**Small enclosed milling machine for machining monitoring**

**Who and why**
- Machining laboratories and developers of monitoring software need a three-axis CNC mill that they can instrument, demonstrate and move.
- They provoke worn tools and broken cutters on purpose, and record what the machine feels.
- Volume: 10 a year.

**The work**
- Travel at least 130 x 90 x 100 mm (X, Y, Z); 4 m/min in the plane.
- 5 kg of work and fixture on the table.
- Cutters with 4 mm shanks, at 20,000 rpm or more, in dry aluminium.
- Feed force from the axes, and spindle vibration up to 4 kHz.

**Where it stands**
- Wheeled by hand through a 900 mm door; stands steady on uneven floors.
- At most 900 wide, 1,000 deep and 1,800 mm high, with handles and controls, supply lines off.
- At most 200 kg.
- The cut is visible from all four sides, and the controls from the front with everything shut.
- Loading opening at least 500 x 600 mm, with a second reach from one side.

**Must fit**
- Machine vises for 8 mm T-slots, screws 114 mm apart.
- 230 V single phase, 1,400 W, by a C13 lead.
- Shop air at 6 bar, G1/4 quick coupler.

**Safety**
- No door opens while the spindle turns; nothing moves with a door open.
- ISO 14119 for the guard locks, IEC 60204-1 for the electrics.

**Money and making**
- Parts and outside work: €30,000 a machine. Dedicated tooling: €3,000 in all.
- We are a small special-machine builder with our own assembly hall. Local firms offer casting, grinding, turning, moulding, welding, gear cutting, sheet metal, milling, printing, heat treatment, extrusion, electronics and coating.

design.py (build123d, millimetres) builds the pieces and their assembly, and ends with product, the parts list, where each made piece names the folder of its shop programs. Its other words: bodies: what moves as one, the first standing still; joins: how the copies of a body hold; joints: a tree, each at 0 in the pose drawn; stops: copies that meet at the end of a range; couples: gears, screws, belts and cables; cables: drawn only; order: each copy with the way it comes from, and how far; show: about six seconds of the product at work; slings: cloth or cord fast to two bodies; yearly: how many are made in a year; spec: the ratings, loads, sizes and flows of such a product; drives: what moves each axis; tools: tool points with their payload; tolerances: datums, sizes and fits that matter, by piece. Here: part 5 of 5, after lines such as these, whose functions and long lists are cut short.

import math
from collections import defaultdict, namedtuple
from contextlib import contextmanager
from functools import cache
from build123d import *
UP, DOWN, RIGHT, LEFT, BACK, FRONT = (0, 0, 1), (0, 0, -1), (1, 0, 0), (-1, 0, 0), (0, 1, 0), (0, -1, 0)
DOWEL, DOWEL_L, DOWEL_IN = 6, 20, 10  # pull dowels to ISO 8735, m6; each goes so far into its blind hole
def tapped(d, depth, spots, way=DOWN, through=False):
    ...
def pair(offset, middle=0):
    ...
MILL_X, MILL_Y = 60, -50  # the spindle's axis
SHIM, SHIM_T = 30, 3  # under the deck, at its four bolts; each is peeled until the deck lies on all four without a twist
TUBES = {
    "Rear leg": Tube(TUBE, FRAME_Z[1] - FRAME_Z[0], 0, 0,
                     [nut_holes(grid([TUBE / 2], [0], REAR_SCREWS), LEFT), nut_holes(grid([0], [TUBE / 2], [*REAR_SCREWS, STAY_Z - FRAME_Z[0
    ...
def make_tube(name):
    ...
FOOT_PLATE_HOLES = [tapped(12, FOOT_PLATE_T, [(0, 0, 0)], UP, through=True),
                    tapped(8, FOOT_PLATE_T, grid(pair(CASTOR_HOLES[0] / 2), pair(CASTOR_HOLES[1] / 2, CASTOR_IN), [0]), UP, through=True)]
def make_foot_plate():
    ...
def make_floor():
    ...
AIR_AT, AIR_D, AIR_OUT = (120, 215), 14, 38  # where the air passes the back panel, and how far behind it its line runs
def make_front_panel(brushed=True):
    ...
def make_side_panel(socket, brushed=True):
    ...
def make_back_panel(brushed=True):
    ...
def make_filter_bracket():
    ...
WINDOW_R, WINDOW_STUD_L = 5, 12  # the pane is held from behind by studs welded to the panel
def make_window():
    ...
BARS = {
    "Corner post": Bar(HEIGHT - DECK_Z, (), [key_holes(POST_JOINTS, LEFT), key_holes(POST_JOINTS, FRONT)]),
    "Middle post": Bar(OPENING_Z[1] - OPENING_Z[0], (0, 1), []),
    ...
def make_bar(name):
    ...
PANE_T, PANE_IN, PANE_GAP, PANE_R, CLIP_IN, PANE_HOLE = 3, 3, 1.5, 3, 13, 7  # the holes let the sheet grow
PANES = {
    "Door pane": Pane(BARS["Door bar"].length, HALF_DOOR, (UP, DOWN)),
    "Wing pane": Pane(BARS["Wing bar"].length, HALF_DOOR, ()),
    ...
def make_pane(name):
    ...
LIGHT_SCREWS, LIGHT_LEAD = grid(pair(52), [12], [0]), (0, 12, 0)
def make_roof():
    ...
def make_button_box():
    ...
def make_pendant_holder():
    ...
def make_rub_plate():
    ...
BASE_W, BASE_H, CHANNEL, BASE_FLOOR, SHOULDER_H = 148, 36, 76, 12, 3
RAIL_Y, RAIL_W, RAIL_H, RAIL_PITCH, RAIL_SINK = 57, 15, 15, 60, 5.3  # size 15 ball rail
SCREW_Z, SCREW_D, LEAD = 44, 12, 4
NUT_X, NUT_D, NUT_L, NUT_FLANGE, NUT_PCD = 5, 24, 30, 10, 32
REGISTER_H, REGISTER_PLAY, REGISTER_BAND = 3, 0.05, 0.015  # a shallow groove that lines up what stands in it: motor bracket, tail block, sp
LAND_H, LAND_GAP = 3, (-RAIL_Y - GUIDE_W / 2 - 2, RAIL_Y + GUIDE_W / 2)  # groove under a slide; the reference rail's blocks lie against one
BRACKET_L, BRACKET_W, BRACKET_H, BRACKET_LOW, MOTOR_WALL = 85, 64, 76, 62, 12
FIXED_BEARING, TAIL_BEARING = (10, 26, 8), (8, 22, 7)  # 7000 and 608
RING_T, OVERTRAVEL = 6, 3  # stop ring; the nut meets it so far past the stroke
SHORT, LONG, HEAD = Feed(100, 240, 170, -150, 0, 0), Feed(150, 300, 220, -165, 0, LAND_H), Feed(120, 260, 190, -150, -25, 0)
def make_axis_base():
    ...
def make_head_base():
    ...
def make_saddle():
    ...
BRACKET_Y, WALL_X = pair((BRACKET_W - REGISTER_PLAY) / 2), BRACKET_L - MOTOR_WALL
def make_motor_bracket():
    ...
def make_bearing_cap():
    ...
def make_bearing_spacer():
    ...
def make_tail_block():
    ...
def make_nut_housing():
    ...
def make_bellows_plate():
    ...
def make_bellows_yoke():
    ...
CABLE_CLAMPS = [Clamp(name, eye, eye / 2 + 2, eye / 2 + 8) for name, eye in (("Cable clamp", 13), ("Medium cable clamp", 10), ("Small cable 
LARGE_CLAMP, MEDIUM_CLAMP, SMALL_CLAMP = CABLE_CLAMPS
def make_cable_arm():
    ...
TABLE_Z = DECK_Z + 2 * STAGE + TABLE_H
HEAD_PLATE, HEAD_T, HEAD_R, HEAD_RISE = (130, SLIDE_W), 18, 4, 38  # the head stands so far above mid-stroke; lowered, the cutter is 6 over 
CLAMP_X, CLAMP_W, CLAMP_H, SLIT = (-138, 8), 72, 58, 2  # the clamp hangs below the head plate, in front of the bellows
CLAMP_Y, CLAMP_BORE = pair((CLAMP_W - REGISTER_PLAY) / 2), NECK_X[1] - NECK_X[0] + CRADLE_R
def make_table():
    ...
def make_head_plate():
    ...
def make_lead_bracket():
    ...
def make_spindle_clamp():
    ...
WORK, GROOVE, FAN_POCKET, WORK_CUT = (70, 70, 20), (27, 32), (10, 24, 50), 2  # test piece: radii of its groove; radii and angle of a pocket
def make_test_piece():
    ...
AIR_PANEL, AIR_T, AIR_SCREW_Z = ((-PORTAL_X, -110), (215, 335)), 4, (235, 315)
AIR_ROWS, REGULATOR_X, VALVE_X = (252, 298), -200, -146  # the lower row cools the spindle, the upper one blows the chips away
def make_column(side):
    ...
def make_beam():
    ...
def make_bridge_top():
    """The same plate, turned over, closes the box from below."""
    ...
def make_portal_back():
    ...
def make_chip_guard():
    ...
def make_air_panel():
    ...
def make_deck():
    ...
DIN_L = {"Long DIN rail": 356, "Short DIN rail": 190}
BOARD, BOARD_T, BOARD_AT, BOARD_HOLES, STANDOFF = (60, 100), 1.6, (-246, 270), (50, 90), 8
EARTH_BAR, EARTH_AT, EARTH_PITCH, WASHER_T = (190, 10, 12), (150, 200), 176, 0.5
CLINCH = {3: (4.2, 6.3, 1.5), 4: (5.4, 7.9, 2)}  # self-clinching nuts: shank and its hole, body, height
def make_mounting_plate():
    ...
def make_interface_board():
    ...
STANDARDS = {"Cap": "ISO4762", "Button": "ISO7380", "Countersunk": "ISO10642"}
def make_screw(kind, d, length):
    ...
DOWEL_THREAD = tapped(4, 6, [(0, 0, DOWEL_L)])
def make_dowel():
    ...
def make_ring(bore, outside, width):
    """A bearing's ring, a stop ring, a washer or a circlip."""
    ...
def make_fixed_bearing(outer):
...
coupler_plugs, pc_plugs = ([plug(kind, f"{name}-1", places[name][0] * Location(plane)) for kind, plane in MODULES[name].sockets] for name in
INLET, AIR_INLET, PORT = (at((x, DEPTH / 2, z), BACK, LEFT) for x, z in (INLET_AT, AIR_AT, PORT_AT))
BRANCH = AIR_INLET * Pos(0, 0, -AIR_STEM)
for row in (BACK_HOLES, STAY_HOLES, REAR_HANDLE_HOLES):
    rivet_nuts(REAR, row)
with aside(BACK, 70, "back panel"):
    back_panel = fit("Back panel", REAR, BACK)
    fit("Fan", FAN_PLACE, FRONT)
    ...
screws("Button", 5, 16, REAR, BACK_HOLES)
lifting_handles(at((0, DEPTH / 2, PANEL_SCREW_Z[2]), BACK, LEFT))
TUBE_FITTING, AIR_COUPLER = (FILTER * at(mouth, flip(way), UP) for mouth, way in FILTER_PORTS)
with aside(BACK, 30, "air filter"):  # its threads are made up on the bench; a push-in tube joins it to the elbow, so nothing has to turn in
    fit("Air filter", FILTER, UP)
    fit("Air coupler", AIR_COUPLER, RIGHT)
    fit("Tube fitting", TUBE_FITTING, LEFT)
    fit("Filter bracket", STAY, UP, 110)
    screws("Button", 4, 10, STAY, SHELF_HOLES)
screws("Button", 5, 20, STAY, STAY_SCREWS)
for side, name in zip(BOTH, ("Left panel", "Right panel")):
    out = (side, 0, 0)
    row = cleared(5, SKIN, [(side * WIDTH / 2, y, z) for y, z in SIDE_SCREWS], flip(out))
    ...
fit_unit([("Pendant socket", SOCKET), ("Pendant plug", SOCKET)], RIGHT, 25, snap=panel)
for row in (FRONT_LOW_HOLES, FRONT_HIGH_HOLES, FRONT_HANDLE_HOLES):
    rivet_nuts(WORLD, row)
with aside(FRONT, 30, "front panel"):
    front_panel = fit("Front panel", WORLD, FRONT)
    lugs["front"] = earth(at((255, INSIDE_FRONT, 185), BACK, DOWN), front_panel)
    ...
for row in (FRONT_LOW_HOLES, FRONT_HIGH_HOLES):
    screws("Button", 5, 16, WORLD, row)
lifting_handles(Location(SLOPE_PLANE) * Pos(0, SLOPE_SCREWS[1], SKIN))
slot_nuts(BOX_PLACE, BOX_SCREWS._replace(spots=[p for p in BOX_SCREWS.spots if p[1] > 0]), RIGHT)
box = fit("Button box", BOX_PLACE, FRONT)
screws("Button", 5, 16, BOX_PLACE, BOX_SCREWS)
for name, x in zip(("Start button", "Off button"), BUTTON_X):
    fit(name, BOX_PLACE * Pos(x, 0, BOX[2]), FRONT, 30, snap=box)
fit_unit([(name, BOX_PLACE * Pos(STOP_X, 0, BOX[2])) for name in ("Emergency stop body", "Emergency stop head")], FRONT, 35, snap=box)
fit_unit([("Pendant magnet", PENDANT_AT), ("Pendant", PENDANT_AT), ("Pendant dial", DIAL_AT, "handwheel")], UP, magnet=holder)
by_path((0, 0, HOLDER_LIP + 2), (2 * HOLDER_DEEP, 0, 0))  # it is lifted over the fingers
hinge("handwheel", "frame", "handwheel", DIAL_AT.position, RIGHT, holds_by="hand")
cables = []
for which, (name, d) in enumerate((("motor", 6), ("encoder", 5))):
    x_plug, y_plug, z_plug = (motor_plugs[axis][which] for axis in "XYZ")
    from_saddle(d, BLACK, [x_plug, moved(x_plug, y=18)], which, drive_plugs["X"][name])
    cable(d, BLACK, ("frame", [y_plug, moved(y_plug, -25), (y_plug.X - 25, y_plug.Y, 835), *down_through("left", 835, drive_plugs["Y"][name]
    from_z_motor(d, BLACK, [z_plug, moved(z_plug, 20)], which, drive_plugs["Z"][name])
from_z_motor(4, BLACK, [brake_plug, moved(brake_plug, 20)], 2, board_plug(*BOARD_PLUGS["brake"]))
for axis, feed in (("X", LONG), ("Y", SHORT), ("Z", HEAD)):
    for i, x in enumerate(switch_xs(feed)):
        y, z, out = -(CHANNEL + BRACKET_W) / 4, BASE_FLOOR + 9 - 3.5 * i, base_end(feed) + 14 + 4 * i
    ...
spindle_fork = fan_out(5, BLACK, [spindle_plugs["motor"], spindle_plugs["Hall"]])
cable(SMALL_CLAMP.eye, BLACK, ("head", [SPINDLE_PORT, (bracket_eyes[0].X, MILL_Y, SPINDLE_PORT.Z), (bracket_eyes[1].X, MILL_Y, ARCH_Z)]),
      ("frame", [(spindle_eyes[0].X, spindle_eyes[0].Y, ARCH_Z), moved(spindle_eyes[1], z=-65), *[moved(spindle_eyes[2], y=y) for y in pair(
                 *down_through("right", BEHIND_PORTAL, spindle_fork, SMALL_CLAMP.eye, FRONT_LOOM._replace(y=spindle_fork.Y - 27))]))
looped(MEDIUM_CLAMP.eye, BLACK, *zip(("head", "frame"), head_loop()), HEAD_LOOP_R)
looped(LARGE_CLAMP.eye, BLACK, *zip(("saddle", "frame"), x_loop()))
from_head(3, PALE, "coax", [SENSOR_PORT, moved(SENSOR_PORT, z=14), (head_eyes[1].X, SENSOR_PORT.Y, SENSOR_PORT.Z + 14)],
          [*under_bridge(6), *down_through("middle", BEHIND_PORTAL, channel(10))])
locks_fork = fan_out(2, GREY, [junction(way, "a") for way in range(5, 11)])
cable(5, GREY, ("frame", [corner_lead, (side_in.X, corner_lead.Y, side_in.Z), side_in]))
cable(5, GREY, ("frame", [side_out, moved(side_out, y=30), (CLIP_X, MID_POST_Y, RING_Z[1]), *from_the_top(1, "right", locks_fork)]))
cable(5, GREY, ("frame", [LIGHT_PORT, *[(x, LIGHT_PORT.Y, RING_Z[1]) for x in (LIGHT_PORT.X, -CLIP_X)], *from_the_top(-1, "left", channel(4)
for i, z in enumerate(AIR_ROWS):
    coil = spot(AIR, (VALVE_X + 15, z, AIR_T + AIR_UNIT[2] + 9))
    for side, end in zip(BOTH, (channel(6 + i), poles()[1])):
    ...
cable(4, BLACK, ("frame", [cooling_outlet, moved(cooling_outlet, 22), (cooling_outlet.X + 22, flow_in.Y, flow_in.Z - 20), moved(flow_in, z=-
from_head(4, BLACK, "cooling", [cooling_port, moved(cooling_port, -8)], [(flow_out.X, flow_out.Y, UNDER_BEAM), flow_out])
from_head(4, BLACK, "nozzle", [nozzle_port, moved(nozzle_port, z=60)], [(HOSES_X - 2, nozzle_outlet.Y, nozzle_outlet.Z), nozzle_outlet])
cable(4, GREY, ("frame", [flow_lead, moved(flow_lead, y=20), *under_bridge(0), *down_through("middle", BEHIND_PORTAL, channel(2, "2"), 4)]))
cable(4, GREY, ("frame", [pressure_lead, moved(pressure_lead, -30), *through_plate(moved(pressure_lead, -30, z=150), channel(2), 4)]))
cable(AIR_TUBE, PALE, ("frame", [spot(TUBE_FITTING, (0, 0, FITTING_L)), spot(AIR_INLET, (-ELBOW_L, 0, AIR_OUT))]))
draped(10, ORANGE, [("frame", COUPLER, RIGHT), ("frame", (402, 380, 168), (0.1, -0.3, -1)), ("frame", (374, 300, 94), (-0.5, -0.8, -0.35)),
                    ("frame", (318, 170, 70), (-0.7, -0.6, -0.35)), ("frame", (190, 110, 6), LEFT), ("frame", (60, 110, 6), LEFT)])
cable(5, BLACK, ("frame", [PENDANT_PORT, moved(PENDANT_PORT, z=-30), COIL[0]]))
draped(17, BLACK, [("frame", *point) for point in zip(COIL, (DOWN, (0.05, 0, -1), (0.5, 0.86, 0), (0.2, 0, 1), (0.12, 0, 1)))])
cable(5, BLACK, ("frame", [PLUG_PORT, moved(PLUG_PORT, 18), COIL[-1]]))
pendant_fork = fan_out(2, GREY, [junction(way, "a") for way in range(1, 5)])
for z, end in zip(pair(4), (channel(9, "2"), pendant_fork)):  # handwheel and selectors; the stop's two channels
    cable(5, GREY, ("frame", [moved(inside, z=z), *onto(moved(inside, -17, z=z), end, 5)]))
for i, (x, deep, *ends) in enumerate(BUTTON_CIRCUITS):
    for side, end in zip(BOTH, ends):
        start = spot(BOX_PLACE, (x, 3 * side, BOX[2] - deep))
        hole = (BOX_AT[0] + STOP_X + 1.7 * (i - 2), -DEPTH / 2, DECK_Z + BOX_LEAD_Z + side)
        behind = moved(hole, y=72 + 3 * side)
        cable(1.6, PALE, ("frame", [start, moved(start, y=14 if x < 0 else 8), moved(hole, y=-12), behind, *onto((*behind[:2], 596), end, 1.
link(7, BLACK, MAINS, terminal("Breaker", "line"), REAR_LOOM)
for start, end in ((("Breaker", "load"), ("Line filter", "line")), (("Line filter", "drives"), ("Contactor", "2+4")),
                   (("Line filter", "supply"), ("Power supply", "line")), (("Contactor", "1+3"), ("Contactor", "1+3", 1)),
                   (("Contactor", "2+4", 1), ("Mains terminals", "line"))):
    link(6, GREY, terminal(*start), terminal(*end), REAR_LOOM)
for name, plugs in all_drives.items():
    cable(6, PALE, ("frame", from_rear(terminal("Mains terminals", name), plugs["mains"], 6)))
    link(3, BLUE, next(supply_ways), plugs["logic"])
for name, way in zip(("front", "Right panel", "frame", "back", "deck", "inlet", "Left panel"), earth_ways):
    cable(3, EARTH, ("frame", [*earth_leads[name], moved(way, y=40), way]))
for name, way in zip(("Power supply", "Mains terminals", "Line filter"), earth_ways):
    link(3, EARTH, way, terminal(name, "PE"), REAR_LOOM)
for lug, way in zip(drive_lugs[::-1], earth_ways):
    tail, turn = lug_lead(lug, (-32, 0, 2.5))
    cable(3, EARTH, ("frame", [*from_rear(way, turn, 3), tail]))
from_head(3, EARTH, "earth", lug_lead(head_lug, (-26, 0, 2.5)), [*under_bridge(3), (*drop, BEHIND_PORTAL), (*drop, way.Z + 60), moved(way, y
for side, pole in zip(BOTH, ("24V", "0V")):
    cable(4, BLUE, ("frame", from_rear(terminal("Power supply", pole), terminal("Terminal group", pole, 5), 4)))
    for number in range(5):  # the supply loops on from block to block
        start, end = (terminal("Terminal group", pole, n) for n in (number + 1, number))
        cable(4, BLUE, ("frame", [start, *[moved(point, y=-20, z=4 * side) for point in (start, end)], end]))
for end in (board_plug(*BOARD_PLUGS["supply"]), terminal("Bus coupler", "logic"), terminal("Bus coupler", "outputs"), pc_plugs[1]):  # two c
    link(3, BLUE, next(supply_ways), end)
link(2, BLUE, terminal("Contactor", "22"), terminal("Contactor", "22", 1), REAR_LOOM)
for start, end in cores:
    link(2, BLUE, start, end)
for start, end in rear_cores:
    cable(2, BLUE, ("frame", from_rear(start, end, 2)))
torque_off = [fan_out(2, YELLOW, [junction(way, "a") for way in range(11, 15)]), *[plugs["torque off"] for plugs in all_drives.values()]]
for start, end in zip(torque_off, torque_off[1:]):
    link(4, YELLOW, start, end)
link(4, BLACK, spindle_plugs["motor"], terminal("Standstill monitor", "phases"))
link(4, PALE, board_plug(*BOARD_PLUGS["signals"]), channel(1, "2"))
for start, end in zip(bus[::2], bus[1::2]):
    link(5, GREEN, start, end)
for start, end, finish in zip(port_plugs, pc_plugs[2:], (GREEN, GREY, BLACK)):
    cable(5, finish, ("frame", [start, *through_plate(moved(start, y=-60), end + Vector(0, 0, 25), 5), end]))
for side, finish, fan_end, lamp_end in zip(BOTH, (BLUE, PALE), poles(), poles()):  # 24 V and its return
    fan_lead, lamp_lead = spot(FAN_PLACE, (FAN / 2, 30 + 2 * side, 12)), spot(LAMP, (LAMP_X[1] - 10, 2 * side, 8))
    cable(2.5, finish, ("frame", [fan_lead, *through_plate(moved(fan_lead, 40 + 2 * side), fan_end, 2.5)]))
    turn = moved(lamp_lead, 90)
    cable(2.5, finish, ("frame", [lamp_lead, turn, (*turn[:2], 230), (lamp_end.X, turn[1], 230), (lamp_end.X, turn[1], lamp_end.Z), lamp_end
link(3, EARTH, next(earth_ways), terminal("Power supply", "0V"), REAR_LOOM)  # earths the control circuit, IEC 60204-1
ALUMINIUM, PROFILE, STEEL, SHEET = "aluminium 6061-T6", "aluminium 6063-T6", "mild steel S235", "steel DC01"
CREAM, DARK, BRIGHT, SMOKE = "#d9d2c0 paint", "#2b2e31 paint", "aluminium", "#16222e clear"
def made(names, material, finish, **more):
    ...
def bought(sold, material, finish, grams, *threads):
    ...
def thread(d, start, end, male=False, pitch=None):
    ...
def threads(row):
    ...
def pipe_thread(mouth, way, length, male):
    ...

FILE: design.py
def ring_thread(kind, plane, male=True):
    """The thread of a sealed socket, or of its plug's nut."""
    return thread(SEALED_PLUGS[kind].thread, plane.offset(SOCKET_NECK * (not male)).origin, plane.offset(SOCKET_L).origin, male, 1)


def feed_pieces(size, feed):
    sold = f"ball screw with flanged nut 12 x 4, C5, thread {feed.thread} long, 8.8 kN"
    return {f"{size} rail": bought(f"profile rail size 15, {feed.rail} long", "bearing steel", "ground steel", round(1.45 * feed.rail)),
            f"{size} ball screw": bought(sold, "bearing steel", "bright steel", round(0.85 * feed.thread + 25), thread(SCREW_D, (0, 0, 0), (0, 0, -feed.thread), True, LEAD),
                                         thread(FIXED_BEARING[0], (0, 0, JOURNAL_L - 10), (0, 0, JOURNAL_L), True, 1)),
            f"{size} ball nut": bought(sold, "bearing steel", "grey steel", 137, thread(SCREW_D, (0, 0, -NUT_FLANGE), (0, 0, NUT_L), False, LEAD))}


def servo_pieces(kind, sold):
    return {f"{kind} case": bought(sold, "aluminium", "black paint", 560, ring_thread("Sealed motor plug", servo_socket(POWER_SOCKET_Z))),
            f"{kind} rotor": bought(sold, "steel", "bright steel", 240),
            f"{kind} encoder": bought(sold, "pa6", "black plastic", 80, ring_thread("Sealed encoder plug", servo_socket(ENCODER_L / 2)))}


SERVO = "AC servo motor 200 W 230 V, 0.64 N m, 3000 rpm, 60 mm flange, 20-bit absolute encoder, IP65"
BRAKE_SERVO = SERVO + ", with 24 V holding brake 1.3 N m"
SPINDLE_SOLD = "brushless motor spindle 30 mm, 350 W, 24000 rpm, air-cooled, ER11 collet, spanner flats 13, Hall sensor encoder, angled nine-pole M17 socket"
CASTOR, HINGE, VISE_SOLD = "swivel castor 75 x 32 polyurethane, 100 high, 150 kg", "die-cast hinge for 40 mm profile, 64 x 76", "precision machine vise, jaws 76 wide"
LIGHT_SOLD, STOP_SOLD = "three-colour LED signal light, surface mounting, 24 V 3 W", "emergency stop switch, 30 mm mushroom, two NC contacts, snap-in"
PENDANT_SOLD, SOCKET_SOLD = "handwheel pendant, 100 pulses, 24 V, with a magnet in its back and a coiled cord", "round 19-pole connector pair, snap-in socket and plug"
AIR_SOLD = "miniature air regulator 0.5 to 7 bar with shut-off valve, 24 V 2 W coil, push-in ports 8 and 4 mm"
FIXED_SOLD = "angular contact ball bearing 7000, 10 x 26 x 8, sealed, P5, sold as a matched pair DF (face to face), preload 200 N"
CONTROLLER_SOLD = "spindle controller 230 V 350 W, Hall input, EtherCAT, safe torque off"
LOCK_SOLD = ("guard-locking safety switch, spring-locked, released by a 24 V 7 W solenoid, holds 1000 N, two channels, for series connection, "
             "with a bevelled bolt and an auxiliary release by triangular key (ISO 14119)")
DOOR_STOP_SOLD = "door stop with rubber buffer for 40 mm profile"
pieces = {
    **made(TUBES, STEEL, DARK), **made(["Foot plate"], STEEL, DARK, threads=threads(FOOT_PLATE_HOLES[0])), **made(["Floor"], SHEET, DARK),
    **made(["Front panel", "Left panel", "Right panel", "Back panel"], SHEET, CREAM),
    **made(["Pendant holder", "Bellows plate", "Bellows yoke", "Cable arm", "Air panel", "Lead bracket", "Filter bracket"], SHEET, DARK),
    **made(["Mounting plate"], "galvanised steel DX51D", "zinc steel"), **made(["Chip guard", "Rub plate"], "stainless steel 304", "stainless steel"),
    **made(["Window"], "PC", "clear"), **made([*PANES, "Roof"], "PC", SMOKE), **made(BARS, PROFILE, BRIGHT),
    **made(["Button box"], "PA12", CREAM), **made(["Interface board"], "FR4", "green"),
    **made(["Deck", "Axis base", "Head base", "Saddle", "Motor bracket", "Bearing cap", "Tail block", "Head plate", "Portal back"], ALUMINIUM, "black anodised"),
    **made(["Table"], ALUMINIUM, "#4a4f52 anodised"),
    **made(["Left column", "Right column", "Beam", "Bridge top", "Nut housing", "Spindle clamp"], ALUMINIUM, BRIGHT),
    **made(["Bearing spacer"], "free-cutting steel 11SMnPb30", "blackened steel"),
    "Test piece": {**bought("aluminium block 70 x 70 x 20, the work of the mill", "aluminium", BRIGHT, 260), "prop": True},
    **{name: {"bought": f"{STANDARDS[kind]} M{d}x{length}", **({} if kind == "Cap" else {"finish": "stainless steel"})} for name, (kind, d, length) in screw_sizes.items()},
    "Dowel": bought(f"pull dowel pin ISO 8735, {DOWEL} m6 x {DOWEL_L}, hardened, with inner thread and vent flat", "steel", "ground steel", 3.7, *threads(DOWEL_THREAD)),
    "Foot nut": {"bought": "ISO4032 M12"}, "Self-locking nut": {"bought": "ISO10511 M4"}, "Clinch stud": {"bought": "STUD M4x10"},
    "Large washer": bought("large washer ISO 7093, M4, 4.3 x 12 x 1", "mild steel", "zinc steel", 0.8),
    "Deck shim": bought(f"laminated peel shim {SHIM} x {SHIM} x {SHIM_T}, layers of 0.05, for M8", "aluminium", "aluminium", 7),
    "Deck seal": bought("self-adhesive EPDM foam strip 6 x 3, cut to length", "foam", "black rubber", 6),
    "Brow seal": bought("self-adhesive EPDM foam strip 4 x 1.5, cut to length", "foam", "black rubber", 1),
    "Tail bearing outer ring": {"bought": "BEARING 608"}, "Tail bearing inner ring": {"bought": "BEARING 608"},
    "Fixed bearing outer ring": bought(FIXED_SOLD, "bearing steel", "ground steel", 14), "Fixed bearing inner ring": bought(FIXED_SOLD, "bearing steel", "ground steel", 6),
    "Circlip": bought("retaining ring for an 8 mm shaft", "spring steel", "blackened steel", 0.2),
    "Lock nut": bought("bearing lock nut with brass set piece, M10 x 1", "steel", "blackened steel", 9, thread(FIXED_BEARING[0], (0, 0, 0), (0, 0, LOCK_NUT_L), False, 1)),
    "Stop ring": bought("self-adhesive urethane buffer ring 13 x 24 x 6", "rubber", "#c98a2b rubber", 2),
    "Coupling": bought("double disc coupling 32 x 35, clamp hubs 8 and 14, 4 N m", "aluminium", "aluminium", 60),
    "Guide block": bought("ball guide block (carriage) for profile rail size 15, sealed, 11.4 kN", "bearing steel", "ground steel", 180, *threads(GUIDE_TAPS)),
    **feed_pieces("Short", SHORT), **feed_pieces("Long", LONG), **feed_pieces("Head", HEAD),
    **servo_pieces("Servo", SERVO), **servo_pieces("Brake servo", BRAKE_SERVO),
    "Brake servo brake": bought(BRAKE_SERVO, "steel", "black paint", 420, ring_thread("Sealed brake plug", servo_socket(BRAKE_L / 2))),
    "Limit switch": bought("inductive limit switch 24 V, PNP, normally closed, flush mounting, 1.5 mm range, 28 x 10 x 11", "pa6", "black plastic", 8),
    **{name: bought(f"folded way cover of coated fabric, {folds} folds, {length:g} long, end frames with self-adhesive hook-and-loop tape", "fabric", "black fabric", 9 * folds) for name, (length, folds, _) in BELLOWS.items()},
    "Spindle case": bought(SPINDLE_SOLD, "stainless steel", "stainless steel", 620),
    "Spindle rotor": bought(SPINDLE_SOLD, "steel", "bright steel", 180, thread(NOSE_THREAD, (0, 0, NOSE_Z + NOSE_BACK), (0, 0, NOSE_Z + NOSE_BACK + 10), True, 0.75)),
    "Collet": bought("ER11 spring collet, clamp range 3.5 to 4 mm", "spring steel", "ground steel", 6),
    "Collet nut": bought("ER11 collet nut M14 x 0.75, 17 across flats", "steel", "blackened steel", 12, thread(NOSE_THREAD, (0, 0, COLLET_FRONT), (0, 0, 12), False, 0.75)),
    "End mill": bought("carbide end mill 4 mm, two flutes", "tool steel", "ground steel", 4),
    "Accelerometer": bought("IEPE accelerometer 100 mV/g, 10 kHz, M5 stud", "stainless steel", "stainless steel", 12, thread(5, (0, 0, 0), (0, 0, -5), True)),
    "Air nozzle": bought("air blow nozzle with a bendable 6 mm pipe", "brass", "chrome", 45),
    "Air regulator": bought(AIR_SOLD, "zinc", "dark grey paint", 150), "Air valve": bought(AIR_SOLD, "aluminium", "aluminium", 130),
    "Air branch": bought("push-in Y fitting for two 8 mm tubes, M10 x 1 with its sealing ring, M5 gauge port", "brass", "chrome", 35,
                         thread(AIR_THREAD, (0, 0, 0), (0, 0, 10), True, 1), *threads(tapped(5, 7, [GAUGE_PORT], LEFT))),
    "Air inlet": bought("bulkhead air elbow M14 x 1, with a push-in port for 8 mm tube and an M10 x 1 port", "brass", "chrome", 80, thread(AIR_D, (0, 0, 0), (0, 0, -12), True, 1),
                        thread(AIR_THREAD, (0, 0, -AIR_STEM), (0, 0, 11 - AIR_STEM), False, 1)),
    "Air filter": bought("miniature air filter 5 um with water separator and automatic drain, 10 bar, ports G1/4, tapped for a bracket", "aluminium", "aluminium", 120,
                         *[pipe_thread(*port, PIPE_NIPPLE + 2, False) for port in FILTER_PORTS], *threads(FILTER_TAPS)),
    "Air coupler": bought("quick air coupler, G1/4 with its sealing ring", "brass", "chrome", 95, pipe_thread((0, 0, 0), DOWN, PIPE_NIPPLE, True)),
    "Tube fitting": bought("push-in fitting for 8 mm tube, G1/4 with its sealing ring", "brass", "chrome", 25, pipe_thread((0, 0, 0), DOWN, PIPE_NIPPLE, True)),
    "Flow switch": bought("air flow switch 24 V, PNP, 2 to 200 l/min, window set to 50 to 100, push-in ports 4 mm", "pa6", "dark grey plastic", 50),
    "Pressure switch": bought("air pressure switch 24 V, set to 3 bar, M5 with its sealing ring", "brass", "chrome", 25, thread(5, (0, 0, 0), (0, 0, -5), True)),
    "Air inlet nut": bought("bulkhead nut M14 x 1", "brass", "chrome", 7, thread(AIR_D, (0, 0, 0), (0, 0, 5), False, 1)),
    "Vise body": bought(VISE_SOLD, "cast iron", "blackened steel", 3900), "Vise jaw": bought(VISE_SOLD, "steel", "blackened steel", 220), "Vise screw": bought(VISE_SOLD, "steel", "bright steel", 55),
    "Table nut": bought("T-nut DIN 508 M6 for an 8 mm slot", "steel", "blackened steel", 8, thread(6, (0, 0, 4), (0, 0, -6))),
    "Slot nut": bought("quarter-turn slot nut M5, slot 8", "mild steel", "zinc steel", 3, thread(5, (0, 0, 1.5), (0, 0, -4))),
    "Corner clip": bought("push-in corner panel clip for slot 8, M5", "pa6", "grey plastic", 9, thread(5, (CLIP_IN, CLIP_IN, -CLIP_BOSS), (CLIP_IN, CLIP_IN, -CLIP_BOSS - CLIP_THREAD))),
    "Edge clip": bought("push-in edge panel clip for slot 8, M5", "pa6", "grey plastic", 7, thread(5, (0, CLIP_IN, -CLIP_BOSS), (0, CLIP_IN, -CLIP_BOSS - CLIP_THREAD))),
    "End cap": bought("end cap with clip tongues for 40 x 40 profile", "pa6", "black plastic", 5),
    "Hinge frame leaf": bought(HINGE, "zinc", "aluminium", 85), "Hinge door leaf": bought(HINGE, "zinc", "aluminium", 70),
    "Door pull": bought("round bar pull 90 mm with foot plates", "stainless steel", "chrome", 110),
    "Door switch": bought(LOCK_SOLD, "pa6", "dark grey plastic", 240), "Lock bolt": bought(LOCK_SOLD, "steel", "bright steel", 17),
    "Door target": bought("coded tongue for a guard-locking switch", "stainless steel", "stainless steel", 40),
    "Door stop": bought(DOOR_STOP_SOLD, "aluminium", "aluminium", 40), "Door buffer": bought(DOOR_STOP_SOLD, "rubber", "black rubber", 2),
    "Door seal": bought("snap-in lip seal for slot 8, EPDM, cut to length", "rubber", "grey rubber", 90),
    "Levelling foot": bought("steel adjuster screw M12 with pillar foot, 130 high, base 56, 500 kg", "steel", "chrome", 410,
                             thread(12, (0, 0, FOOT_PILLAR[1] + FOOT_HEXAGON[1]), (0, 0, FOOT_H), True)),
    "Castor plate": bought(CASTOR, "steel", "zinc steel", 230), "Castor fork": bought(CASTOR, "steel", "zinc steel", 210), "Castor wheel": bought(CASTOR, "rubber", "dark grey rubber", 180),
    "Lifting handle": bought("steel bow handle, 12 mm bar, 130 between its legs, feet with two holes each for M5, 100 kg", "steel", "black paint", 240),
    "Window tape": bought("double-sided acrylic foam tape 1 mm", "foam", "black rubber", 24),
    "Filter mat": bought("filter fleece G3, 240 x 64 x 8", "felt", "white felt", 4),
    "Deck gland": bought("split multi-cable gland with slotted insert and strain relief, snap-in, for a 40 mm hole", "pa6", "black plastic", 14),
    **{f"{side} edging": bought("snap-on grommet edging for 2 mm sheet, cut to length", "pa6", "black plastic", 5) for side in ("Left", "Right")},
    **{size.name: bought(f"rubber-lined steel P-clip, cable clamp and strain relief for {size.eye} mm, M5", "steel", "black rubber", 0.6 * size.eye) for size in CABLE_CLAMPS},
    "Cable clip": bought("push-in cable clip for slot 8", "pa6", "grey plastic", 2),
    "Signal light body": bought(LIGHT_SOLD, "abs", "#d5d2c6 plastic", 170, *threads(tapped(4, LIGHT_DEEP, LIGHT_SCREWS, UP))),
    **{f"{colour} lens": bought(LIGHT_SOLD, "pc", f"{shade} plastic", 35) for colour, shade in (("Green", "#9fd8a8"), ("Amber", "#b8743c"), ("Red", "#7a2f2c"))},
    "Start button": bought("lit square button switch 24 V, 16 mm, green, snap-in", "pc", "#c8f0c8 plastic", 12),
    "Off button": bought("square button switch 24 V, 16 mm, red, snap-in", "pc", "#8c3a30 plastic", 12),
    "Emergency stop body": bought(STOP_SOLD, "pa6", "#c9a94a plastic", 14), "Emergency stop head": bought(STOP_SOLD, "pa6", "#8f2420 plastic", 6),
    "Pendant": bought(PENDANT_SOLD, "abs", "black plastic", 380), "Pendant dial": bought(PENDANT_SOLD, "aluminium", "black paint", 90),
    "Pendant magnet": bought(PENDANT_SOLD, "magnet", "black paint", 30),
    "Pendant socket": bought(SOCKET_SOLD, "pa6", "black plastic", 25), "Pendant plug": bought(SOCKET_SOLD, "pa6", "black plastic", 60),
    **{name: bought(f"DIN rail 35 x 7.5, {length} long", "mild steel", "zinc steel", round(0.33 * length)) for name, length in DIN_L.items()},
    **{name: bought(module.sold, "pa6", module.finish, module.grams) for name, module in MODULES.items()},
    "PC front": bought(MODULES["Industrial PC"].sold, "pa6", "#3a2224 plastic", 10),
    "Servo drive": bought("servo drive 230 V 200 W, 2 A rated, 6 A peak, EtherCAT, safe torque off", "aluminium", "#55605e plastic", 800, *threads(DRIVE_EARTH)),
    "Spindle controller": bought(CONTROLLER_SOLD, "aluminium", "#dfe3d8 paint", 1900, *threads(SPINDLE_DRIVE_EARTH)),
    "Controller key": bought(CONTROLLER_SOLD, "abs", "dark grey plastic", 1),
    "Wire duct": bought("slotted wiring duct 40 x 60", "pvc", "dark grey plastic", 60), "Duct lid": bought("lid for wiring duct 40", "pvc", "dark grey plastic", 20),
    **{name: bought(kind.sold, "pa6", kind.finish, 6) for name, kind in PLUGS.items()},
    **{name: bought(kind.sold, "zinc", "black plastic", kind.grams, ring_thread(name, Plane.XY, False)) for name, kind in SEALED_PLUGS.items()},
    "Service port": bought("snap-in panel frame with RJ45, USB and DisplayPort couplers", "pa6", "black plastic", 60),
    "Standoff": bought("brass pillar M3, 8 high, male and female", "brass", "brass", 2, thread(3, (0, 0, 0), (0, 0, -6), True), thread(3, (0, 0, STANDOFF), (0, 0, 1))),
    "Fan": bought("cabinet fan 120 mm, 24 V 4 W, with threaded inserts", "pa6", "black plastic", 160, *threads(FAN_TAPS)),
    "Mains inlet": bought("switched C14 mains inlet 250 V 10 A with fuse, snap-in", "pa6", "black plastic", 30),
    "Cabinet lamp": bought("LED bar lamp 24 V 6 W", "aluminium", "white plastic", 90),
    "Rivet nut": bought("blind rivet nut M5, flat head, sheet 0.5-3, steel", "zinc steel", "zinc steel", 1.96, thread(5, (0, 0, -6.5), (0, 0, -12))),
    **{f"Clinch nut M{d}": {"bought": f"CLINCH M{d}"} for d in CLINCH},
    **{name: bought(f"weld stud M4 x {length}, ISO 13918 PT, steel 4.8, copper plated", STEEL, "copper plated steel", 0.09 * length, thread(4, (0, 0, STUD_NECK), (0, 0, length), True))
       for name, length in (("Weld stud", 10), ("Window stud", WINDOW_STUD_L))},
    "Earth bar": bought("brass earth bar, sixteen ways for 2.5 mm2", "brass", "brass", 185, *threads(EARTH_BAR_TAPS)),
    "Toothed washer": bought("toothed lock washer DIN 6797 A, M4", "spring steel", "zinc steel", 0.14), "Earth nut": {"bought": "ISO4032 M4"},
    "Earth lug": bought("crimped earth lug M4", "copper", "tin", 1),
}


def held_close(seat, guide, x, ys, floor):
    """The two walls of a register, or the sides of what stands in it, are finished to a gauge and masked against the coat."""
    walls = [[x, y, floor + 1] for y in ys]
    return {"general": "ISO 2768-mK", "datums": [listed(seat), listed(guide or walls[1])], "features": [{"at": wall, "place": REGISTER_BAND} for wall in walls]}


tolerances = {
    **{base: held_close((0, RAIL_Y, 0), (0, RAIL_Y + RAIL_W / 2, BASE_H + 1), 0, pair(BRACKET_W / 2), BASE_FLOOR) for base in ("Axis base", "Head base", "Saddle")},
    **{name: held_close((x, 0, BASE_FLOOR), None, x, BRACKET_Y, BASE_FLOOR) for name, x in (("Motor bracket", BRACKET_L / 2), ("Tail block", 0))},
    "Head plate": held_close((0, 0, 0), (0, LAND_GAP[1], -1), 0, pair(CLAMP_W / 2), HEAD_T),
    "Spindle clamp": held_close((0, 0, 0), None, 0, CLAMP_Y, 0),
    # Each dowel hole is reamed through both its pieces, once these are screwed tight and the mill is trammed.
    "together": [[piece, other] for piece, base in (("Deck", "Axis base"), ("Beam", "Head base")) for other in ("Left column", "Right column", base)],
}
GROOVE_X, GROOVE_R = VISE_X + WORK_X, sum(GROOVE) / 2

product = {
    "name": "Enclosed three-axis CNC mill for machining monitoring",
    "yearly": 10,
    "pieces": pieces,
    "bodies": dict(bodies),
    "joins": joins,
    "joints": joints,
    "stops": stops,
    "couples": couples,
    "slings": slings,
    "drives": drives,
    "tolerances": tolerances,
    "tools": [{"on": end_mill, "at": listed(spot(TOOL_AT, (0, 0, -TOOL_L))), "payload_kg": 0.1}, {"on": "Table-1", "at": [MILL_X, MILL_Y, TABLE_Z], "payload_kg": 5}],
    "cables": cables,
    "order": order,
    "show": [{"move": {"Z": 20, "X": -45, "Y": -40}, "seconds": 1},
             {"move": {"X": GROOVE_X, "Y": -GROOVE_R, "Z": 0, "spindle": 720}, "seconds": 1.3},
             {"move": {"Z": -7.5, "spindle": 1440}, "seconds": 0.3},
             *[{"move": {"X": round(GROOVE_X + GROOVE_R * math.sin(math.radians(15 * i)), 1), "Y": round(-GROOVE_R * math.cos(math.radians(15 * i)), 1),
                         "spindle": 1440 + 150 * i}, "seconds": 0.1, "steady": True} for i in range(1, 25)],
             {"move": {"Z": 20}, "seconds": 0.7},
             {"move": {"X": 70, "Y": 30}, "seconds": 0.9},
             {"move": {"corner bolt": BOLT_LIFT, "side bolt": BOLT_LIFT}, "seconds": 0.2},
             {"move": {"corner door": 95, "side door": 90}, "seconds": 1}],
    "spec": {"grams": 175000, "volts": 230, "watts": 1400,
             "flows": [{"of": "air", "bar": 6, "in": listed(spot(AIR_COUPLER, (0, 0, COUPLER_L - 2))), "out": listed(spot(TUBE_FITTING, (0, 0, FITTING_L - 2))), "bore": 5},
                       *[{"of": "air", "bar": 6, "in": listed(spot(AIR_INLET, (2 - ELBOW_L, 0, AIR_OUT))),
                          "out": listed(spot(BRANCH, (0, y, 2 - BRANCH_L))), "bore": 5} for y in BRANCH_PORTS],
                       *[{"of": "air", "bar": 6, "in": listed(spot(AIR, (REGULATOR_X - 24, z, AIR_T + AIR_PORT_Z))),
                          "out": listed(spot(AIR, (VALVE_X + 24, z, AIR_T + AIR_PORT_Z))), "bore": 2.5} for z in AIR_ROWS]]},
}

if __name__ == "__main__":
    assembly = Compound(children=[
        *[place * make_tube("Sill") for place in places["Sill"]],  # Sill
        *[place * make_tube("Leg stub") for place in places["Leg stub"]],  # Leg stub
        *[place * make_tube("Bottom rail") for place in places["Bottom rail"]],  # Bottom rail
        *[place * make_tube("Rear leg") for place in places["Rear leg"]],  # Rear leg
        *[place * make_tube("Cross rail") for place in places["Cross rail"]],  # Cross rail
        *[place * make_tube("Handle rail") for place in places["Handle rail"]],  # Handle rail
        *[place * make_floor() for place in places["Floor"]],  # Floor
        *[place * make_tube("Front leg") for place in places["Front leg"]],  # Front leg
        *[place * make_tube("Top rail") for place in places["Top rail"]],  # Top rail
        *[place * make_foot_plate() for place in places["Foot plate"]],  # Foot plate
        *[place * make_weld_stud(10) for place in places["Weld stud"]],  # Weld stud
        *[place * make_ring(4.3, 8, WASHER_T) for place in places["Toothed washer"]],  # Toothed washer
        *[place * make_earth_lug() for place in places["Earth lug"]],  # Earth lug
        *[place * make_hexagon_nut(4, 7, 3.2) for place in places["Earth nut"]],  # Earth nut
        *[place * make_castor_plate() for place in places["Castor plate"]],  # Castor plate
        *[place * make_castor_fork() for place in places["Castor fork"]],  # Castor fork
        *[place * make_castor_wheel() for place in places["Castor wheel"]],  # Castor wheel
        *[place * make_screw("Cap", 8, 12) for place in places["Cap screw M8x12"]],  # Cap screw M8x12
        *[place * make_levelling_foot() for place in places["Levelling foot"]],  # Levelling foot
        *[place * make_hexagon_nut(12, 18, 10.8) for place in places["Foot nut"]],  # Foot nut
        *[place * make_rivet_nut() for place in places["Rivet nut"]],  # Rivet nut
        *[place * make_mounting_plate() for place in places["Mounting plate"]],  # Mounting plate
        *[place * make_clinch_nut(4) for place in places["Clinch nut M4"]],  # Clinch nut M4
        *[place * make_clinch_nut(3) for place in places["Clinch nut M3"]],  # Clinch nut M3
        *[place * make_screw("Button", 5, 16) for place in places["Button screw M5x16 with nylon patch"]],  # Button screw M5x16 with nylon patch
        *[place * make_edging("left") for place in places["Left edging"]],  # Left edging
        *[place * make_edging("right") for place in places["Right edging"]],  # Right edging
        *[place * make_earth_bar() for place in places["Earth bar"]],  # Earth bar
        *[place * make_screw("Button", 4, 10) for place in places["Button screw M4x10"]],  # Button screw M4x10
        *[place * make_din_rail(DIN_L["Short DIN rail"]) for place in places["Short DIN rail"]],  # Short DIN rail
        *[place * make_din_rail(DIN_L["Long DIN rail"]) for place in places["Long DIN rail"]],  # Long DIN rail
        *[place * make_screw("Button", 4, 8) for place in places["Button screw M4x8 with nylon patch"]],  # Button screw M4x8 with nylon patch
        *[place * make_duct() for place in places["Wire duct"]],  # Wire duct
        *[place * make_servo_drive() for place in places["Servo drive"]],  # Servo drive
        *[place * make_spindle_controller() for place in places["Spindle controller"]],  # Spindle controller
        *[place * make_controller_key() for place in places["Controller key"]],  # Controller key
        *[place * make_duct_lid() for place in places["Duct lid"]],  # Duct lid
        *[place * make_standoff() for place in places["Standoff"]],  # Standoff
        *[place * make_interface_board() for place in places["Interface board"]],  # Interface board
        *[place * make_screw("Cap", 3, 6) for place in places["Cap screw M3x6"]],  # Cap screw M3x6
        *[place * make_module("Safety relay") for place in places["Safety relay"]],  # Safety relay
        *[place * make_module("Standstill monitor") for place in places["Standstill monitor"]],  # Standstill monitor
        *[place * make_module("Safety terminals") for place in places["Safety terminals"]],  # Safety terminals
        *[place * make_module("Bus coupler") for place in places["Bus coupler"]],  # Bus coupler
        *[place * make_module("Bus terminal") for place in places["Bus terminal"]],  # Bus terminal
        *[place * make_module("Industrial PC") for place in places["Industrial PC"]],  # Industrial PC
        *[place * make_pc_front() for place in places["PC front"]],  # PC front
        *[place * make_module("Terminal group") for place in places["Terminal group"]],  # Terminal group
        *[place * make_module("Breaker") for place in places["Breaker"]],  # Breaker
        *[place * make_module("Line filter") for place in places["Line filter"]],  # Line filter
        *[place * make_module("Contactor") for place in places["Contactor"]],  # Contactor
        *[place * make_module("Mains terminals") for place in places["Mains terminals"]],  # Mains terminals
        *[place * make_module("Power supply") for place in places["Power supply"]],  # Power supply
        *[place * make_shim() for place in places["Deck shim"]],  # Deck shim
        *[place * make_deck() for place in places["Deck"]],  # Deck
        *[place * make_deck_gland() for place in places["Deck gland"]],  # Deck gland
        *[place * make_column(-1) for place in places["Left column"]],  # Left column
        *[place * make_column(1) for place in places["Right column"]],  # Right column
        *[place * make_screw("Cap", 8, 35) for place in places["Cap screw M8x35"]],  # Cap screw M8x35
        *[place * make_beam() for place in places["Beam"]],  # Beam
        *[place * make_bridge_top() for place in places["Bridge top"]],  # Bridge top
        *[place * make_screw("Cap", 5, 16) for place in places["Cap screw M5x16"]],  # Cap screw M5x16
        *[place * make_screw("Cap", 8, 30) for place in places["Cap screw M8x30"]],  # Cap screw M8x30
        *[place * make_screw("Cap", 4, 20) for place in places["Cap screw M4x20"]],  # Cap screw M4x20
        *[place * make_lamp() for place in places["Cabinet lamp"]],  # Cabinet lamp
        *[place * make_deck_seal() for place in places["Deck seal"]],  # Deck seal
        *[place * make_brow_seal() for place in places["Brow seal"]],  # Brow seal
        *[place * make_screw("Cap", 8, 20) for place in places["Cap screw M8x20"]],  # Cap screw M8x20
        *[place * make_head_base() for place in places["Head base"]],  # Head base
        *[place * make_screw("Cap", 6, 25) for place in places["Cap screw M6x25"]],  # Cap screw M6x25
        *[place * make_dowel() for place in places["Dowel"]],  # Dowel
        *[place * make_rail(HEAD) for place in places["Head rail"]],  # Head rail
        *[place * make_guide_block() for place in places["Guide block"]],  # Guide block
        *[place * make_limit_switch() for place in places["Limit switch"]],  # Limit switch
        *[place * make_screw("Cap", 3, 16) for place in places["Cap screw M3x16"]],  # Cap screw M3x16
        *[place * make_ball_screw(HEAD) for place in places["Head ball screw"]],  # Head ball screw
        *[place * make_ball_nut() for place in places["Head ball nut"]],  # Head ball nut
        *[place * make_nut_housing() for place in places["Nut housing"]],  # Nut housing
        *[place * make_screw("Cap", 4, 8) for place in places["Cap screw M4x8"]],  # Cap screw M4x8
        *[place * make_motor_bracket() for place in places["Motor bracket"]],  # Motor bracket
        *[place * make_fixed_bearing(True) for place in places["Fixed bearing outer ring"]],  # Fixed bearing outer ring
        *[place * make_fixed_bearing(False) for place in places["Fixed bearing inner ring"]],  # Fixed bearing inner ring
        *[place * make_bearing_cap() for place in places["Bearing cap"]],  # Bearing cap
        *[place * make_screw("Cap", 4, 16) for place in places["Cap screw M4x16"]],  # Cap screw M4x16
        *[place * make_ring(13, 24, RING_T) for place in places["Stop ring"]],  # Stop ring
        *[place * make_bearing_spacer() for place in places["Bearing spacer"]],  # Bearing spacer
        *[place * make_lock_nut() for place in places["Lock nut"]],  # Lock nut
        *[place * make_tail_block() for place in places["Tail block"]],  # Tail block
        *[place * make_tail_bearing(True) for place in places["Tail bearing outer ring"]],  # Tail bearing outer ring
        *[place * make_tail_bearing(False) for place in places["Tail bearing inner ring"]],  # Tail bearing inner ring
        *[place * make_ring(7.6, 10.6, 0.8) for place in places["Circlip"]],  # Circlip
        *[place * make_screw("Cap", 5, 20) for place in places["Cap screw M5x20"]],  # Cap screw M5x20
        *[place * make_coupling() for place in places["Coupling"]],  # Coupling
        *[place * make_servo_rotor() for place in places["Brake servo rotor"]],  # Brake servo rotor
        *[place * make_servo_case() for place in places["Brake servo case"]],  # Brake servo case
        *[place * make_servo_end(ENCODER_L, "Sealed encoder plug") for place in places["Brake servo encoder"]],  # Brake servo encoder
        *[place * make_servo_end(BRAKE_L, "Sealed brake plug") for place in places["Brake servo brake"]],  # Brake servo brake
        *[place * make_sealed_plug("Sealed motor plug") for place in places["Sealed motor plug"]],  # Sealed motor plug
        *[place * make_sealed_plug("Sealed encoder plug") for place in places["Sealed encoder plug"]],  # Sealed encoder plug
        *[place * make_sealed_plug("Sealed brake plug") for place in places["Sealed brake plug"]],  # Sealed brake plug
        *[place * make_sealed_plug("Spindle plug") for place in places["Spindle plug"]],  # Spindle plug
        *[place * make_plug("Motor plug") for place in places["Motor plug"]],  # Motor plug
        *[place * make_plug("Encoder plug") for place in places["Encoder plug"]],  # Encoder plug
        *[place * make_plug("Supply plug") for place in places["Supply plug"]],  # Supply plug
        *[place * make_bellows_plate() for place in places["Bellows plate"]],  # Bellows plate
        *[place * make_screw("Button", 5, 10) for place in places["Button screw M5x10 with nylon patch"]],  # Button screw M5x10 with nylon patch
        *[place * make_bellows(*BELLOWS["Lower bellows"]) for place in places["Lower bellows"]],  # Lower bellows
        *[place * make_axis_base() for place in places["Axis base"]],  # Axis base
        *[place * make_rail(SHORT) for place in places["Short rail"]],  # Short rail
        *[place * make_ball_screw(SHORT) for place in places["Short ball screw"]],  # Short ball screw
        *[place * make_ball_nut() for place in places["Short ball nut"]],  # Short ball nut
        *[place * make_servo_rotor() for place in places["Servo rotor"]],  # Servo rotor
        *[place * make_servo_case() for place in places["Servo case"]],  # Servo case
        *[place * make_servo_end(ENCODER_L, "Sealed encoder plug") for place in places["Servo encoder"]],  # Servo encoder
        *[place * make_bellows_yoke() for place in places["Bellows yoke"]],  # Bellows yoke
        *[place * make_screw("Countersunk", 4, 12) for place in places["Countersunk screw M4x12"]],  # Countersunk screw M4x12
        *[place * make_saddle() for place in places["Saddle"]],  # Saddle
        *[place * make_bellows(*BELLOWS["Front bellows"]) for place in places["Front bellows"]],  # Front bellows
        *[place * make_bellows(*BELLOWS["Rear bellows"]) for place in places["Rear bellows"]],  # Rear bellows
        *[place * make_cable_arm() for place in places["Cable arm"]],  # Cable arm
        *[place * make_cable_clamp(LARGE_CLAMP) for place in places["Cable clamp"]],  # Cable clamp
        *[place * make_cable_clamp(MEDIUM_CLAMP) for place in places["Medium cable clamp"]],  # Medium cable clamp
        *[place * make_cable_clamp(SMALL_CLAMP) for place in places["Small cable clamp"]],  # Small cable clamp
        *[place * make_rail(LONG) for place in places["Long rail"]],  # Long rail
        *[place * make_ball_screw(LONG) for place in places["Long ball screw"]],  # Long ball screw
        *[place * make_ball_nut() for place in places["Long ball nut"]],  # Long ball nut
        *[place * make_bellows(*BELLOWS["Right bellows"]) for place in places["Right bellows"]],  # Right bellows
        *[place * make_bellows(*BELLOWS["Left bellows"]) for place in places["Left bellows"]],  # Left bellows
        *[place * make_table() for place in places["Table"]],  # Table
        *[place * make_table_nut() for place in places["Table nut"]],  # Table nut
        *[place * make_vise_body() for place in places["Vise body"]],  # Vise body
        *[place * make_vise_jaw() for place in places["Vise jaw"]],  # Vise jaw
        *[place * make_vise_screw() for place in places["Vise screw"]],  # Vise screw
        *[place * make_screw("Cap", 6, 30) for place in places["Cap screw M6x30"]],  # Cap screw M6x30

        *[place * make_test_piece() for place in places["Test piece"]],  # Test piece
        *[place * make_head_plate() for place in places["Head plate"]],  # Head plate
        *[place * make_spindle_clamp() for place in places["Spindle clamp"]],  # Spindle clamp
        *[place * make_lead_bracket() for place in places["Lead bracket"]],  # Lead bracket
        *[place * make_spindle_case() for place in places["Spindle case"]],  # Spindle case
        *[place * make_spindle_rotor() for place in places["Spindle rotor"]],  # Spindle rotor
        *[place * make_collet() for place in places["Collet"]],  # Collet
        *[place * make_collet_nut() for place in places["Collet nut"]],  # Collet nut
        *[place * make_end_mill() for place in places["End mill"]],  # End mill
        *[place * make_screw("Cap", 5, 25) for place in places["Cap screw M5x25"]],  # Cap screw M5x25
        *[place * make_accelerometer() for place in places["Accelerometer"]],  # Accelerometer
        *[place * make_air_nozzle() for place in places["Air nozzle"]],  # Air nozzle
        *[place * make_chip_guard() for place in places["Chip guard"]],  # Chip guard
        *[place * make_portal_back() for place in places["Portal back"]],  # Portal back
        *[place * make_screw("Cap", 6, 20) for place in places["Cap screw M6x20"]],  # Cap screw M6x20
        *[place * make_air_panel() for place in places["Air panel"]],  # Air panel
        *[place * make_screw("Button", 5, 12) for place in places["Button screw M5x12"]],  # Button screw M5x12
        *[place * make_air_regulator() for place in places["Air regulator"]],  # Air regulator
        *[place * make_air_valve() for place in places["Air valve"]],  # Air valve
        *[place * make_flow_switch() for place in places["Flow switch"]],  # Flow switch
        *[place * make_bar("Middle post") for place in places["Middle post"]],  # Middle post
        *[place * make_screw("Button", 8, 20) for place in places["Button screw M8x20 with nylon patch"]],  # Button screw M8x20 with nylon patch
        *[place * make_bar("Side bar") for place in places["Side bar"]],  # Side bar
        *[place * make_bar("Front bar") for place in places["Front bar"]],  # Front bar
        *[place * make_end_cap() for place in places["End cap"]],  # End cap
        *[place * make_bar("Corner post") for place in places["Corner post"]],  # Corner post
        *[place * make_bar("Back bar") for place in places["Back bar"]],  # Back bar
        *[place * make_screw("Cap", 6, 40) for place in places["Cap screw M6x40"]],  # Cap screw M6x40
        *[place * make_corner_clip() for place in places["Corner clip"]],  # Corner clip
        *[place * make_edge_clip() for place in places["Edge clip"]],  # Edge clip
        *[place * make_pane("Left pane") for place in places["Left pane"]],  # Left pane
        *[place * make_pane("Back pane") for place in places["Back pane"]],  # Back pane
        *[place * make_pane("Right pane") for place in places["Right pane"]],  # Right pane
        *[place * make_slot_nut() for place in places["Slot nut"]],  # Slot nut
        *[place * make_door_stop() for place in places["Door stop"]],  # Door stop
        *[place * make_door_buffer() for place in places["Door buffer"]],  # Door buffer
        *[place * make_screw("Cap", 5, 12) for place in places["Cap screw M5x12"]],  # Cap screw M5x12
        *[place * make_door_switch() for place in places["Door switch"]],  # Door switch
        *[place * make_lock_bolt() for place in places["Lock bolt"]],  # Lock bolt
        *[place * make_rub_plate() for place in places["Rub plate"]],  # Rub plate
        *[place * make_bar("Corner stile") for place in places["Corner stile"]],  # Corner stile
        *[place * make_bar("Door bar") for place in places["Door bar"]],  # Door bar
        *[place * make_bar("Wing bar") for place in places["Wing bar"]],  # Wing bar
        *[place * make_bar("Door stile") for place in places["Door stile"]],  # Door stile
        *[place * make_door_seal() for place in places["Door seal"]],  # Door seal
        *[place * make_pane("Door pane") for place in places["Door pane"]],  # Door pane
        *[place * make_pane("Wing pane") for place in places["Wing pane"]],  # Wing pane
        *[place * make_door_pull() for place in places["Door pull"]],  # Door pull
        *[place * make_door_target() for place in places["Door target"]],  # Door target
        *[place * make_hinge_leaf(True) for place in places["Hinge frame leaf"]],  # Hinge frame leaf
        *[place * make_hinge_leaf(False) for place in places["Hinge door leaf"]],  # Hinge door leaf
        *[place * make_screw("Countersunk", 5, 16) for place in places["Countersunk screw M5x16"]],  # Countersunk screw M5x16
        *[place * make_bar("Leaf bar") for place in places["Leaf bar"]],  # Leaf bar
        *[place * make_pane("Leaf pane") for place in places["Leaf pane"]],  # Leaf pane
        *[place * make_cable_clip() for place in places["Cable clip"]],  # Cable clip
        *[place * make_roof() for place in places["Roof"]],  # Roof
        *[place * make_light_body() for place in places["Signal light body"]],  # Signal light body
        *[place * make_light_lens() for place in places["Green lens"]],  # Green lens
        *[place * make_light_lens() for place in places["Amber lens"]],  # Amber lens
        *[place * make_light_lens() for place in places["Red lens"]],  # Red lens
        *[place * make_plug("Plug") for place in places["Plug"]],  # Plug
        *[place * make_plug("Safety plug") for place in places["Safety plug"]],  # Safety plug
        *[place * make_plug("Phase plug") for place in places["Phase plug"]],  # Phase plug
        *[place * make_plug("Hall plug") for place in places["Hall plug"]],  # Hall plug
        *[place * make_plug("Network plug") for place in places["Network plug"]],  # Network plug
        *[place * make_plug("USB plug") for place in places["USB plug"]],  # USB plug
        *[place * make_plug("Display plug") for place in places["Display plug"]],  # Display plug
        *[place * make_back_panel() for place in places["Back panel"]],  # Back panel
        *[place * make_fan() for place in places["Fan"]],  # Fan
        *[place * make_mains_inlet() for place in places["Mains inlet"]],  # Mains inlet
        *[place * make_air_inlet() for place in places["Air inlet"]],  # Air inlet
        *[place * make_hexagon_nut(AIR_D, 19, 5) for place in places["Air inlet nut"]],  # Air inlet nut
        *[place * make_air_branch() for place in places["Air branch"]],  # Air branch
        *[place * make_pressure_switch() for place in places["Pressure switch"]],  # Pressure switch
        *[place * make_air_filter() for place in places["Air filter"]],  # Air filter
        *[place * make_air_coupler() for place in places["Air coupler"]],  # Air coupler
        *[place * make_tube_fitting() for place in places["Tube fitting"]],  # Tube fitting
        *[place * make_filter_bracket() for place in places["Filter bracket"]],  # Filter bracket
        *[place * make_screw("Button", 5, 20) for place in places["Button screw M5x20"]],  # Button screw M5x20
        *[place * make_service_port() for place in places["Service port"]],  # Service port
        *[place * make_side_panel(False) for place in places["Left panel"]],  # Left panel
        *[place * make_lifting_handle() for place in places["Lifting handle"]],  # Lifting handle
        *[place * make_side_panel(True) for place in places["Right panel"]],  # Right panel
        *[place * make_pendant_holder() for place in places["Pendant holder"]],  # Pendant holder
        *[place * make_clinch_stud() for place in places["Clinch stud"]],  # Clinch stud
        *[place * make_self_locking_nut() for place in places["Self-locking nut"]],  # Self-locking nut
        *[place * make_round_socket() for place in places["Pendant socket"]],  # Pendant socket
        *[place * make_round_plug() for place in places["Pendant plug"]],  # Pendant plug
        *[place * make_front_panel() for place in places["Front panel"]],  # Front panel
        *[place * make_weld_stud(WINDOW_STUD_L) for place in places["Window stud"]],  # Window stud
        *[place * make_window_tape() for place in places["Window tape"]],  # Window tape
        *[place * make_window() for place in places["Window"]],  # Window
        *[place * make_ring(4.3, 12, 1) for place in places["Large washer"]],  # Large washer
        *[place * make_filter_mat() for place in places["Filter mat"]],  # Filter mat
        *[place * make_button_box() for place in places["Button box"]],  # Button box
        *[place * make_push_button() for place in places["Start button"]],  # Start button
        *[place * make_push_button() for place in places["Off button"]],  # Off button
        *[place * make_stop_collar() for place in places["Emergency stop body"]],  # Emergency stop body
        *[place * make_stop_mushroom() for place in places["Emergency stop head"]],  # Emergency stop head
        *[place * make_pendant_magnet() for place in places["Pendant magnet"]],  # Pendant magnet
        *[place * make_pendant() for place in places["Pendant"]],  # Pendant
        *[place * make_pendant_dial() for place in places["Pendant dial"]],  # Pendant dial
    ])
